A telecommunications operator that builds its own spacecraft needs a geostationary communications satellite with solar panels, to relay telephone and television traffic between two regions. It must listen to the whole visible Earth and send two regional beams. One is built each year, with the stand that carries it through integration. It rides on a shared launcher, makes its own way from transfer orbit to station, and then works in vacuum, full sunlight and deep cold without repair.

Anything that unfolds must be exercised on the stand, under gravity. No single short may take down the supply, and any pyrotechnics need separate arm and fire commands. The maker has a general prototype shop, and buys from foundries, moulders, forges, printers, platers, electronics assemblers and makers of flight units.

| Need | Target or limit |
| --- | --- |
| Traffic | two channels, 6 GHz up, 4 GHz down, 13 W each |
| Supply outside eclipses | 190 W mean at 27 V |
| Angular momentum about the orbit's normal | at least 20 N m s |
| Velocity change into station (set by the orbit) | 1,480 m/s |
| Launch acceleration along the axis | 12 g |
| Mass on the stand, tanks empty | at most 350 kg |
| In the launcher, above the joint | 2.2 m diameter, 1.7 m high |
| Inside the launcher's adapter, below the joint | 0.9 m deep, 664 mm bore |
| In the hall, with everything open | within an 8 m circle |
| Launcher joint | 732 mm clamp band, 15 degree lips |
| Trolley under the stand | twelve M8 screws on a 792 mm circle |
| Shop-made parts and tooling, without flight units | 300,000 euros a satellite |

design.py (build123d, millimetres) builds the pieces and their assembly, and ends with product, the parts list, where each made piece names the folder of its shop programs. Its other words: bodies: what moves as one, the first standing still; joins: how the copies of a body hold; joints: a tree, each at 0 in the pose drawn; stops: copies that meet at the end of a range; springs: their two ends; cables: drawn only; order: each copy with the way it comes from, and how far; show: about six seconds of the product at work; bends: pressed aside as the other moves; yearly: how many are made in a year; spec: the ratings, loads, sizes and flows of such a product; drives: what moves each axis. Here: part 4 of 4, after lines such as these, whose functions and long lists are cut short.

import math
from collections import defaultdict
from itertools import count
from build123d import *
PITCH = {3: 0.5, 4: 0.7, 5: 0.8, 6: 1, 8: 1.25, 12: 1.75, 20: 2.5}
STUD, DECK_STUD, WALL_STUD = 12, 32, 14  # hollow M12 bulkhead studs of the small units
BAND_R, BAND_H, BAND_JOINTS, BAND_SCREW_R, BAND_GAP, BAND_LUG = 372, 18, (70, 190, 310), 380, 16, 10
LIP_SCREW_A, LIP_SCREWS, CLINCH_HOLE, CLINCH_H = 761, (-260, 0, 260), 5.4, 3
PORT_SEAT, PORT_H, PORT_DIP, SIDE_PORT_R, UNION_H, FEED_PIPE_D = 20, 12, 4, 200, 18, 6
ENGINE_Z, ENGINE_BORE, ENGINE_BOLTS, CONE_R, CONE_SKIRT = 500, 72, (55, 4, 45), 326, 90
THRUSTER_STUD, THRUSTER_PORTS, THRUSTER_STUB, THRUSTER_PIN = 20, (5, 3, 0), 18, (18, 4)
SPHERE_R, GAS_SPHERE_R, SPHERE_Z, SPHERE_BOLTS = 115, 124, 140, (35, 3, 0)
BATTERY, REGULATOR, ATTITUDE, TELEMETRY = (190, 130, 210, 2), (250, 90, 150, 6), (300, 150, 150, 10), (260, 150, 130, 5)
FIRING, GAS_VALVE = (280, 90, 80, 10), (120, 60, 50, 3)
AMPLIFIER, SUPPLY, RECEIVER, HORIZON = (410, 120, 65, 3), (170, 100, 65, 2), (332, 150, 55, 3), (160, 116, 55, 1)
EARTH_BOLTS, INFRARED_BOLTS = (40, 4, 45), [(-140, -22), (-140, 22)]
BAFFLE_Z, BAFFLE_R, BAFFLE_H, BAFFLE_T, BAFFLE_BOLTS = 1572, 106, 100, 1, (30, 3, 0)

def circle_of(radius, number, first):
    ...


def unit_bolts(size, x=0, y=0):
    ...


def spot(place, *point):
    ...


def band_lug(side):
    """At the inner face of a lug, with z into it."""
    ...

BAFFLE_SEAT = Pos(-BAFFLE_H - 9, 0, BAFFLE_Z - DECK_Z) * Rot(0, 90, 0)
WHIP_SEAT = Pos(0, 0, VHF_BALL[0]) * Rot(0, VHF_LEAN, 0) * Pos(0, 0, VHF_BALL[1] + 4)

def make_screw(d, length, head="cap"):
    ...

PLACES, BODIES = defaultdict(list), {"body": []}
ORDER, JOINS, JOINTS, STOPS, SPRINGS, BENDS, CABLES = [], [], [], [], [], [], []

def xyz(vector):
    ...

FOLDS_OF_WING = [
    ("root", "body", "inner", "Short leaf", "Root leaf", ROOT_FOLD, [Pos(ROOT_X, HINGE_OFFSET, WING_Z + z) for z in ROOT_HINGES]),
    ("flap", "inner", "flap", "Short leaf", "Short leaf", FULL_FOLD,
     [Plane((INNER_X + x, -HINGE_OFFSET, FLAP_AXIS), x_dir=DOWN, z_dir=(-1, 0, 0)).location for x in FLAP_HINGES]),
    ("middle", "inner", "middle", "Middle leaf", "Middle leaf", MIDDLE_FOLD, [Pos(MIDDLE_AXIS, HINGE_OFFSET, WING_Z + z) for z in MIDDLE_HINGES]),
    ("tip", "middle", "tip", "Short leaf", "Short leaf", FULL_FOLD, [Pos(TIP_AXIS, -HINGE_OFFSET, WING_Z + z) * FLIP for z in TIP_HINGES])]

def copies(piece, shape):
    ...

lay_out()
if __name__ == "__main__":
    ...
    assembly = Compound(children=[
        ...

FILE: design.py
        *copies("Screw M5x10", make_screw(5, 10)),  # Screw M5x10
        *copies("Screw M5x12", make_screw(5, 12)),  # Screw M5x12
        *copies("Screw M5x16", make_screw(5, 16)),  # Screw M5x16
        *copies("Screw M6x16", make_screw(6, 16)),  # Screw M6x16
        *copies("Screw M6x35", make_screw(6, 35)),  # Screw M6x35
        *copies("Screw M8x45", make_screw(8, 45)),  # Screw M8x45
        *copies("Button screw M3x6", make_screw(3, 6, "button")),  # Button screw M3x6
        *copies("Button screw M3x8", make_screw(3, 8, "button")),  # Button screw M3x8
        *copies("Button screw M4x10", make_screw(4, 10, "button")),  # Button screw M4x10
        *copies("Button screw M4x25", make_screw(4, 25, "button")),  # Button screw M4x25
        *copies("Button screw M5x30", make_screw(5, 30, "button")),  # Button screw M5x30
        *copies("Button screw M6x35", make_screw(6, 35, "button")),  # Button screw M6x35
        *copies("Sunk screw M5x50", make_screw(5, 50, "sunk")),  # Sunk screw M5x50
    ])


def made(folder, material, finish=None, **more):
    return {"folder": folder, "material": material, **({"finish": finish} if finish else {}), **more}


def bought(name, grams, finish, **more):
    return {"bought": name, "grams": grams, "finish": finish, **more}


def tapped(points, d, depth, place=Location()):
    return [{"male": False, "d": d, "pitch": PITCH[d], "from": xyz(spot(place, x, y, 0)), "to": xyz(spot(place, x, y, depth))} for x, y in points]


def studded(length, d=STUD):
    return [{"male": True, "d": d, "pitch": PITCH[d], "from": [0, 0, 0], "to": [0, 0, -length]}]


def folded(share, *names):
    return {f"{name} {letter}": share * fold for name, _, _, _, _, fold, _ in FOLDS_OF_WING if name in names for letter in "ABC"}


AL_6061, AL_5052, AL_7075, TITANIUM = "aluminium 6061-T6", "aluminium 5052-H32", "aluminium 7075-T6", "titanium grade 2"
STEEL_301, STEEL_303, STEEL_304 = "stainless spring steel 301", "stainless steel 303", "stainless steel 304"
WHITE, BLACK, GREY, DRUM_GREY = "#f1efe2 paint", "#2e171b paint", "#aaa496 paint", "#85706c paint"
AMBER, PALE_AMBER, GILT = "#e9b063 plastic", "#efc07c plastic", "#c97d12 paint"
WHEEL_MOTOR = "frameless brushless outer-rotor motor 88 x 12 with Hall sensors, 27 V, 0.06 N m/A"
WHEEL_BEARING = "angular-contact ball bearing 7004 P4, 20 x 42 x 12, phenolic cage soaked in vacuum oil"
DAMPER = "sealed viscous rotary damper 20 x 32, 6 N m s, 15 N m at most"
INSULATION = "multilayer insulation, 15 aluminised polyimide films with net spacers, emittance 0.02, cut for the"
PULL_AWAY = "lanyard-release umbilical connector pair, 12 way, 5 A"

product = {
    "name": "Communications satellite",
    "yearly": 1,
    "pieces": {
        "Pedestal wall": made("pedestal_wall", AL_5052, WHITE),
        "Pedestal foot": made("pedestal_foot", AL_5052, WHITE),
        "Pedestal top": made("pedestal_top", AL_5052, WHITE),
        "Riser ring": made("riser_ring", AL_5052, WHITE),
        "Table plate": made("table_plate", AL_6061, WHITE),
        "Drum": made("drum", AL_5052, DRUM_GREY),
        "Drum foot": made("drum_foot", AL_5052),
        "Drum collar": made("drum_collar", AL_5052),
        "Seam strap": made("seam_strap", AL_5052),
        "Collar strap": made("collar_strap", AL_5052),
        "Drum flange": made("drum_flange", AL_5052),
        "Separation ring": made("separation_ring", AL_7075),
        "Lower skin": made("lower_skin", AL_6061),
        "Upper skin": made("upper_skin", AL_6061),
        "Thrust tube": made("thrust_tube", AL_5052),
        "Tube ring": made("tube_ring", AL_5052),
        "Tank ring": made("tank_ring", AL_5052),
        "Web": made("web", AL_5052),
        "Corner post": made("corner_post", AL_6061),
        "Plain wall": made("plain_wall", AL_5052),
        "Amplifier wall": made("amplifier_wall", AL_5052),
        "Receiver wall": made("receiver_wall", AL_5052),
        "Sensor wall": made("sensor_wall", AL_5052),
        "Amplifier liner": made("amplifier_liner", AL_6061),
        "Receiver liner": made("receiver_liner", AL_6061),
        "Sensor liner": made("sensor_liner", AL_6061),
        "Snubber": made("snubber", "phenolic laminate", "#5a4040 plastic"),
        "Plain blanket": made("plain_blanket", "PET", AMBER),
        "Amplifier blanket": made("amplifier_blanket", "PET", AMBER),
        "Receiver blanket": made("receiver_blanket", "PET", AMBER),

        "Sensor blanket": made("sensor_blanket", "PET", AMBER),
        "Top blanket": made("top_blanket", "PET", AMBER),
        "Belly blanket": made("belly_blanket", "PET", AMBER),
        "Foil tab": made("foil_tab", "PET", "#c08a1c plastic"),
        "Seam tab": made("seam_tab", "PET", "#f6dcb4 plastic"),
        "Mirror patch": made("mirror_patch", "PET", "#86604c plastic"),
        "Inner frame": made("inner_frame", AL_6061),
        "Middle frame": made("middle_frame", AL_6061),
        "Tip frame": made("tip_frame", AL_6061),
        "Flap frame": made("flap_frame", AL_6061),
        "Panel skin": made("panel_skin", AL_6061),
        "Short leaf": made("short_leaf", AL_7075),
        "Root leaf": made("root_leaf", AL_7075),
        "Middle leaf": made("middle_leaf", AL_7075),
        "Hinge pin": made("hinge_pin", STEEL_303),
        "Spring arbor": made("spring_arbor", "acetal (POM)", "white plastic"),
        "Hinge spring": made("hinge_spring", STEEL_301),
        "Latch spring": made("latch_spring", STEEL_301, flexible=True),
        "Short latch": made("short_latch", STEEL_301, flexible=True),
        "Damper fork": made("damper_fork", AL_7075),
        "Damper spacer": made("damper_spacer", STEEL_303),
        "Hold-down eye": made("hold_down_eye", AL_6061),
        "Tank dome": made("tank_dome", TITANIUM),
        "Inner dome": made("inner_dome", TITANIUM),
        "Girth ring": made("girth_ring", TITANIUM),
        "Tank port": made("tank_port", TITANIUM),
        "Engine cone": made("engine_cone", TITANIUM),
        "Heat shield": made("heat_shield", STEEL_304),
        "Wheel bracket": made("wheel_bracket", AL_5052),
        "Wheel base": made("wheel_base", AL_6061),
        "Wheel axle": made("wheel_axle", STEEL_303),
        "Wheel hub": made("wheel_hub", AL_7075),
        "Inner spacer": made("inner_spacer", STEEL_303),
        "Outer spacer": made("outer_spacer", STEEL_303),
        "Axle cap": made("axle_cap", STEEL_303),
        "Bearing retainer": made("bearing_retainer", STEEL_304),
        "Spoke disc": made("spoke_disc", STEEL_304),
        "Wheel rim": made("wheel_rim", STEEL_304),
        "Wheel cover": made("wheel_cover", AL_5052, BLACK),
        "Board case": made("board_case", AL_6061),
        "Case lid": made("case_lid", AL_5052),
        "Driver board": made("driver_board", "FR4"),
        "Fuse board": made("fuse_board", "FR4"),
        "Tower leg": made("tower_leg", AL_5052),
        "Mast": made("mast", AL_6061, GILT),
        "Horn throat": made("horn_throat", AL_6061, "#f0cf8c paint"),
        "Horn shroud": made("horn_shroud", AL_5052, GILT),
        "Receiving horn": made("receiving_horn", AL_5052),
        "Radome": made("radome", "PA12", WHITE),
        "Tower skirt": made("tower_skirt", "fabric", PALE_AMBER),
        "Tower hood": made("tower_hood", "fabric", PALE_AMBER),
        "West reflector": made("west_reflector", AL_5052, GREY),
        "East reflector": made("east_reflector", AL_5052, GREY),
        "Reflector hub": made("reflector_hub", AL_6061),
        "West pylon": made("west_pylon", AL_6061),
        "East pylon": made("east_pylon", AL_6061),
        "Pylon foot": made("pylon_foot", AL_6061),
        "Pylon head": made("pylon_head", AL_6061),
        "West feed stand": made("west_feed_stand", AL_5052),
        "East feed stand": made("east_feed_stand", AL_5052),
        "Feed horn": made("feed_horn", "aluminium A356"),
        "Feed cap": made("feed_cap", "PA12", BLACK),
        "West feed hood": made("west_feed_hood", "PA12", GILT),
        "East feed hood": made("east_feed_hood", "PA12", GILT),
        "Infrared hood": made("infrared_hood", "PA12", GILT),
        "Earth hood": made("earth_hood", "PA12", GILT),
        "Sun hood": made("sun_hood", "PA12", GILT),
        "Baffle": made("baffle", AL_5052, BLACK),
        "Plume shield": made("plume_shield", AL_5052, "#a8862c paint"),
        "Target post": made("target_post", AL_6061),
        "Launch seat": made("launch_seat", AL_7075, "#5a4040 paint"),
        "Launch cone": made("launch_cone", STEEL_303),
        "Pierced skin": made("pierced_skin", AL_6061),
        "Lower core": bought("aluminium honeycomb core 18.4 mm with potted bushes, cut for the lower deck", 2200, "aluminium"),
        "Upper core": bought("aluminium honeycomb core 18.4 mm with potted bushes, cut for the upper deck", 2200, "aluminium"),
        "Panel core": bought("aluminium honeycomb core 10 mm, 784 x 549", 140, "aluminium"),
        "Amplifier core": bought("aluminium honeycomb core 15 mm, cut for the amplifier wall", 220, "aluminium"),
        "Receiver core": bought("aluminium honeycomb core 15 mm, cut for the receiver wall", 220, "aluminium"),
        "Sensor core": bought("aluminium honeycomb core 15 mm, cut for the sensor wall", 220, "aluminium"),
        "Damper case": bought(DAMPER, 45, "aluminium"),
        "Damper shaft": bought(DAMPER, 22, "stainless steel"),
        "Snubber pad": bought("self-adhesive silicone rubber pad 8 x 12 x 5.5", 1, "#5a4040 plastic", material="silicone rubber"),
        "Panel bumper": bought("self-adhesive silicone rubber bumper 10 x 17.5", 2, "white plastic", material="silicone rubber"),
        "Clamp band": bought("V-band clamp 732 mm, 15 degree flanks, one of three segments", 380, "aluminium", threads=tapped([(0, 0)], 6, BAND_LUG, band_lug(1))),
        "Cell field": bought("silicon solar cell module with cover glasses and blocking diodes, 18 strings, 34 V 22 W", 240, "#3f1d24 paint", material="glass"),
        "Panel plug": bought("Micro-D connector pair, 9 way, 3 A", 8, "aluminium"),
        "Wing socket": bought("right-angle bulkhead connector M12, 8 way, 4 A", 20, "aluminium", threads=studded(WALL_STUD)),
        "Feedthrough": bought("hermetic bulkhead connector M12 with seal, 8 way, 4 A", 25, "stainless steel", threads=studded(WALL_STUD)),
        "Pump-out valve": bought("vacuum seal-off valve M12 with seal", 35, "stainless steel", threads=studded(WALL_STUD)),
        "Cord cutter": bought("pyrotechnic cord cutter with snubbing face, 27 V", 45, "#5a4040 paint", threads=studded(WALL_STUD)),
        "Umbilical socket": bought("umbilical junction box with ground socket, 12 way", 220, "#2a2030 paint", threads=studded(WALL_STUD)),
        "Belly socket": bought(PULL_AWAY, 40, "aluminium", threads=studded(DECK_STUD)),
        "Umbilical plug": bought(PULL_AWAY, 45, "#2a2030 paint"),
        "Arming plug": bought("bulkhead receptacle M12 with safe and arm plugs, 15 A", 110, "#5d6488 paint", threads=studded(DECK_STUD)),
        "Grommet": bought("snap-in silicone rubber grommet for a 14 mm hole in 3 mm sheet", 1, "black rubber", material="silicone rubber"),
        "Deck grommet": bought("silicone rubber cable bush 12.4 x 8 x 20", 2, "black rubber", material="silicone rubber"),
        "Line bush": bought("silicone rubber pipe bush 8 x 6 x 40", 1, "black rubber", material="silicone rubber"),
        "Web grommet": bought("silicone rubber edge grommet for a 34 x 156 opening", 8, "black rubber", material="silicone rubber"),
        "Reflector shim": bought("laminated peelable shim washer 12 x 4.3 x 2", 1, "aluminium"),
        "Blanket tape": bought("self-adhesive hook-and-loop tape 25 x 250, mated pair", 8, "white plastic"),
        "Plain quilt": bought(f"{INSULATION} plain wall", 110, AMBER),
        "Amplifier quilt": bought(f"{INSULATION} amplifier wall", 80, AMBER),
        "Receiver quilt": bought(f"{INSULATION} receiver wall", 95, AMBER),
        "Sensor quilt": bought(f"{INSULATION} sensor wall", 95, AMBER),
        "Top quilt": bought(f"{INSULATION} upper deck", 460, AMBER),
        "Belly quilt": bought(f"{INSULATION} lower deck", 390, AMBER),
        "Tube mirror": bought("optical solar reflector tiles on a doubler, 374 x 294", 800, "#d5d6cc paint"),
        "Supply mirror": bought("optical solar reflector tiles on a doubler, 139 x 139", 140, "#b9baa0 paint"),
        "Receiver mirror": bought("optical solar reflector tiles on a doubler, 300 x 210", 460, "#a3a67c paint"),
        "Apogee engine": bought("bipropellant apogee engine 400 N with valves 27 V and fill ports", 3600, "titanium", threads=tapped(circle_of(*ENGINE_BOLTS), 5, 14)),
        "Thruster": bought("bipropellant thruster 10 N, canted chamber, with heat shield and valve 27 V", 400, GILT, threads=studded(DECK_STUD, THRUSTER_STUD)),
        "Axial thruster": bought("bipropellant thruster 10 N with heat shield and valve 27 V", 370, GILT, threads=studded(DECK_STUD, THRUSTER_STUD)),
        "Engine insulator": bought("mica flange gasket 132 x 72 x 4, for 900 C", 80, GREY),
        "Tank union": bought("titanium compression union M12 for 6 mm tube, bored through, with PTFE seal", 20, "titanium", threads=studded(PORT_H)),
        "Gas valve": bought("pressurant valve block: pyrotechnic isolation valve, two check valves in series, 18 bar relief valve, vent port", 650, "titanium",
                            threads=tapped(unit_bolts(GAS_VALVE), 5, 12)),
        "Heater": bought("foil heater 27 V 8 W with thermostat and thermal fuse", 30, AMBER),
        "Gas jet": bought("twin nitrogen jet 1 N with valves 27 V", 200, GILT, threads=studded(DECK_STUD)),
        "Propellant tank": bought("titanium diaphragm tank 6 l, gas-charged, with latch and fill valves", 1600, "titanium", threads=tapped(circle_of(*SPHERE_BOLTS), 5, 12)),
        "Nitrogen tank": bought("titanium nitrogen sphere 7.5 l 250 bar with 15 bar regulator, relief, check and fill valves", 4000, "titanium", threads=tapped(circle_of(*SPHERE_BOLTS), 5, 12)),
        "Motor stator": bought(WHEEL_MOTOR, 280, "copper"),
        "Motor rotor": bought(WHEEL_MOTOR, 130, "steel"),
        "Battery": bought("nickel-cadmium battery 24 V 15 Ah with thermistor and two outlets fused at 10 A", 12500, BLACK, threads=tapped(unit_bolts(BATTERY), 5, 12)),
        "Bus regulator": bought("array regulator and battery charger 27 V 360 W with double-insulated output", 6000, BLACK, threads=tapped(unit_bolts(REGULATOR), 5, 12)),
        "Attitude unit": bought("attitude control electronics with valve drivers 27 V 15 W", 7000, BLACK, threads=tapped(unit_bolts(ATTITUDE), 5, 12)),
        "Telemetry unit": bought("VHF telemetry and command transponder 27 V 15 W", 6000, BLACK, threads=tapped(unit_bolts(TELEMETRY), 5, 12)),
        "Firing unit": bought("pyrotechnic firing unit 24 V with arm and fire relays, six outputs limited to 5 A", 1500, BLACK, threads=tapped(unit_bolts(FIRING), 5, 12)),
        "Tube amplifier": bought("travelling-wave tube 4 GHz 13 W with output filter", 2600, "aluminium", threads=tapped(unit_bolts(AMPLIFIER), 4, 12)),
        "Tube supply": bought("power conditioner for a travelling-wave tube 27 V 45 W", 1600, BLACK, threads=tapped(unit_bolts(SUPPLY), 4, 12)),
        "Receiver": bought("receiver and converter 6 to 4 GHz, 27 V 8 W", 3400, "aluminium", threads=tapped(unit_bolts(RECEIVER), 4, 12)),
        "Horizon sensor": bought("Earth and Sun sensor for the transfer orbit", 1000, BLACK, threads=tapped(unit_bolts(HORIZON), 4, 12)),
        "Earth sensor": bought("static infrared Earth sensor", 2600, GILT, threads=tapped(circle_of(*EARTH_BOLTS), 5, 12)),
        "Infrared sensor": bought("infrared acquisition sensor", 1100, BLACK,
                                  threads=tapped(INFRARED_BOLTS, 5, 12) + tapped(circle_of(*BAFFLE_BOLTS), 4, -12, BAFFLE_SEAT)),
        "Fine sun sensor": bought("two-axis slit Sun sensor", 400, "#c8bda0 paint", threads=studded(DECK_STUD)),
        "Sun sensor": bought("coarse Sun sensor", 200, GILT, threads=studded(DECK_STUD)),
        "VHF base": bought("ball mount for a VHF antenna", 400, GILT, threads=studded(DECK_STUD) + tapped([(0, 0)], 6, -12, WHIP_SEAT)),
        "VHF whip": bought("loaded VHF whip antenna 137 MHz", 120, "white plastic", threads=studded(10, 6)),
        "Feed polariser": bought("circular waveguide launcher 4 GHz, SMA", 220, "brass"),
        "Receive polariser": bought("circular waveguide polariser 6 GHz, two SMA", 260, "brass"),
        "Bearing inner ring": bought(WHEEL_BEARING, 34, "steel"),
        "Bearing outer ring": bought(WHEEL_BEARING, 34, "steel"),
        "Oil store": bought("porous nylon lubricant reservoir 37 x 29 x 14, filled with vacuum oil", 6, "white plastic"),
        "Trim screw": {"bought": "ISO4026 M6x10"},
        "Shear pin": {"bought": "ISO2338 6x16"},
        "Clinch nut": bought("self-clinching nut M4 with knurled shank, for 1.5 mm sheet", 1, "stainless steel", threads=tapped([(0, 0)], 4, CLINCH_H + 1.4, Pos(0, 0, -1.4))),
        "Wheel seal": {"bought": "ORING 310x2"},
        "E-clip": {"bought": "DIN6799 5"},
        "Rivet": {"bought": "RIVET 4x4.5"},
        "Nut M5": {"bought": "ISO4032 M5"},
        "Stud nut": {"bought": "ISO4035 M12"},
        "Thruster nut": {"bought": "ISO4035 M20"},
        "Screw M4x12": {"bought": "ISO4762 M4x12"},
        "Screw M4x16": {"bought": "ISO4762 M4x16"},
        "Screw M4x20": {"bought": "ISO4762 M4x20"},
        "Screw M4x40": {"bought": "ISO4762 M4x40"},
        "Screw M5x10": {"bought": "ISO4762 M5x10"},
        "Screw M5x12": {"bought": "ISO4762 M5x12"},
        "Screw M5x16": {"bought": "ISO4762 M5x16"},
        "Screw M6x16": {"bought": "ISO4762 M6x16"},
        "Screw M6x35": {"bought": "ISO4762 M6x35"},
        "Screw M8x45": {"bought": "ISO4762 M8x45"},
        "Button screw M3x6": {"bought": "ISO7380 M3x6"},
        "Button screw M3x8": {"bought": "ISO7380 M3x8"},
        "Button screw M4x10": {"bought": "ISO7380 M4x10"},
        "Button screw M4x25": {"bought": "ISO7380 M4x25"},
        "Button screw M5x30": {"bought": "ISO7380 M5x30"},
        "Button screw M6x35": {"bought": "ISO7380 M6x35"},
        "Sunk screw M5x50": {"bought": "ISO10642 M5x50"},
    },
    "bodies": BODIES,
    "joins": JOINS,
    # For launch a cord is laced round the folded wings, through the eyes of all twelve panels and the three cutters, and draws them
    # with 300 N on their pads and cones. It is cut just after separation: the wings are open, and the horizon sensor and radiators free,
    # for the whole transfer orbit, and the apogee engine's 0.15 g loads them along their pins, as their weight does on the stand.
    # The springs end with 0.28 N m, of which a latch takes 0.09. The pins run in dry molybdenum disulphide.
    "joints": JOINTS,
    "stops": STOPS,
    "springs": SPRINGS,
    "bends": BENDS,
    # The wheel is the only powered axis: 0.06 N m/A at 1.5 A rated and 2.5 A peak, 3,000 rpm. Springs open the wings.
    "drives": [{"joint": "wheel", "by": ["Motor stator-1", "Motor rotor-1"], "rated": 0.09, "peak": 0.15, "speed": 18000, "brake": False}],
    # Array rail, 34 V, 5.2 A a wing at most, on three pins each way: cell fields, panel plugs and hinge loops, wing sockets, bus regulator.
    # Battery rails, 24 V 5 A: each battery to the regulator. Their 720 Wh cover the 400 Wh that the array lacks round noon and midnight,
    #   and its 810 Wh of surplus in between fill them again.
    # Firing rail, 24 V 10 A: each battery's second outlet to the firing unit and through the arming plug. It fires the three cord
    #   cutters and the two gas valves one by one, 5 A each, and opens the engine's valves, on separate arm and fire commands.
    # Umbilical: the drum's junction box, the pull-away plug under the belly, whose parting signals separation, the telemetry unit.
    # Main bus, 27 V 7.3 A: regulator to J1 of the fuse board, insulated twice up to the fuses. Its J2 and J3 feed the tube supplies (1.7 A each), J4 and J5 the
    #   receivers (0.3 A), J6 the attitude unit and J7 the telemetry unit (0.6 A), J8 the wheel driver's J1 (1.5 A, 2.5 A peak),
    #   J9 the two heaters in the tank bays (0.6 A).
    # Wheel driver: J2 to the windings and J3 to the Hall sensors (5 V), through the feedthrough; J4 to the attitude unit.
    # Attitude unit: six sensors in, the valves of seven thrusters and four twin jets out. Telemetry unit: whip, commands to the firing unit.
    "cables": CABLES,
    "order": ORDER,
    "show": [
        {"move": folded(1, "flap", "tip"), "seconds": 1.2},
        {"move": folded(1, "root", "middle"), "seconds": 1.4},
        {"move": folded(0, "root", "middle"), "seconds": 1.6},
        {"move": folded(0, "flap", "tip"), "seconds": 1.4},
        {"move": {"wheel": 1440}, "seconds": 1, "steady": True},
    ],
    "spec": {"grams": 282000, "volts": 27, "watts": 190},
}
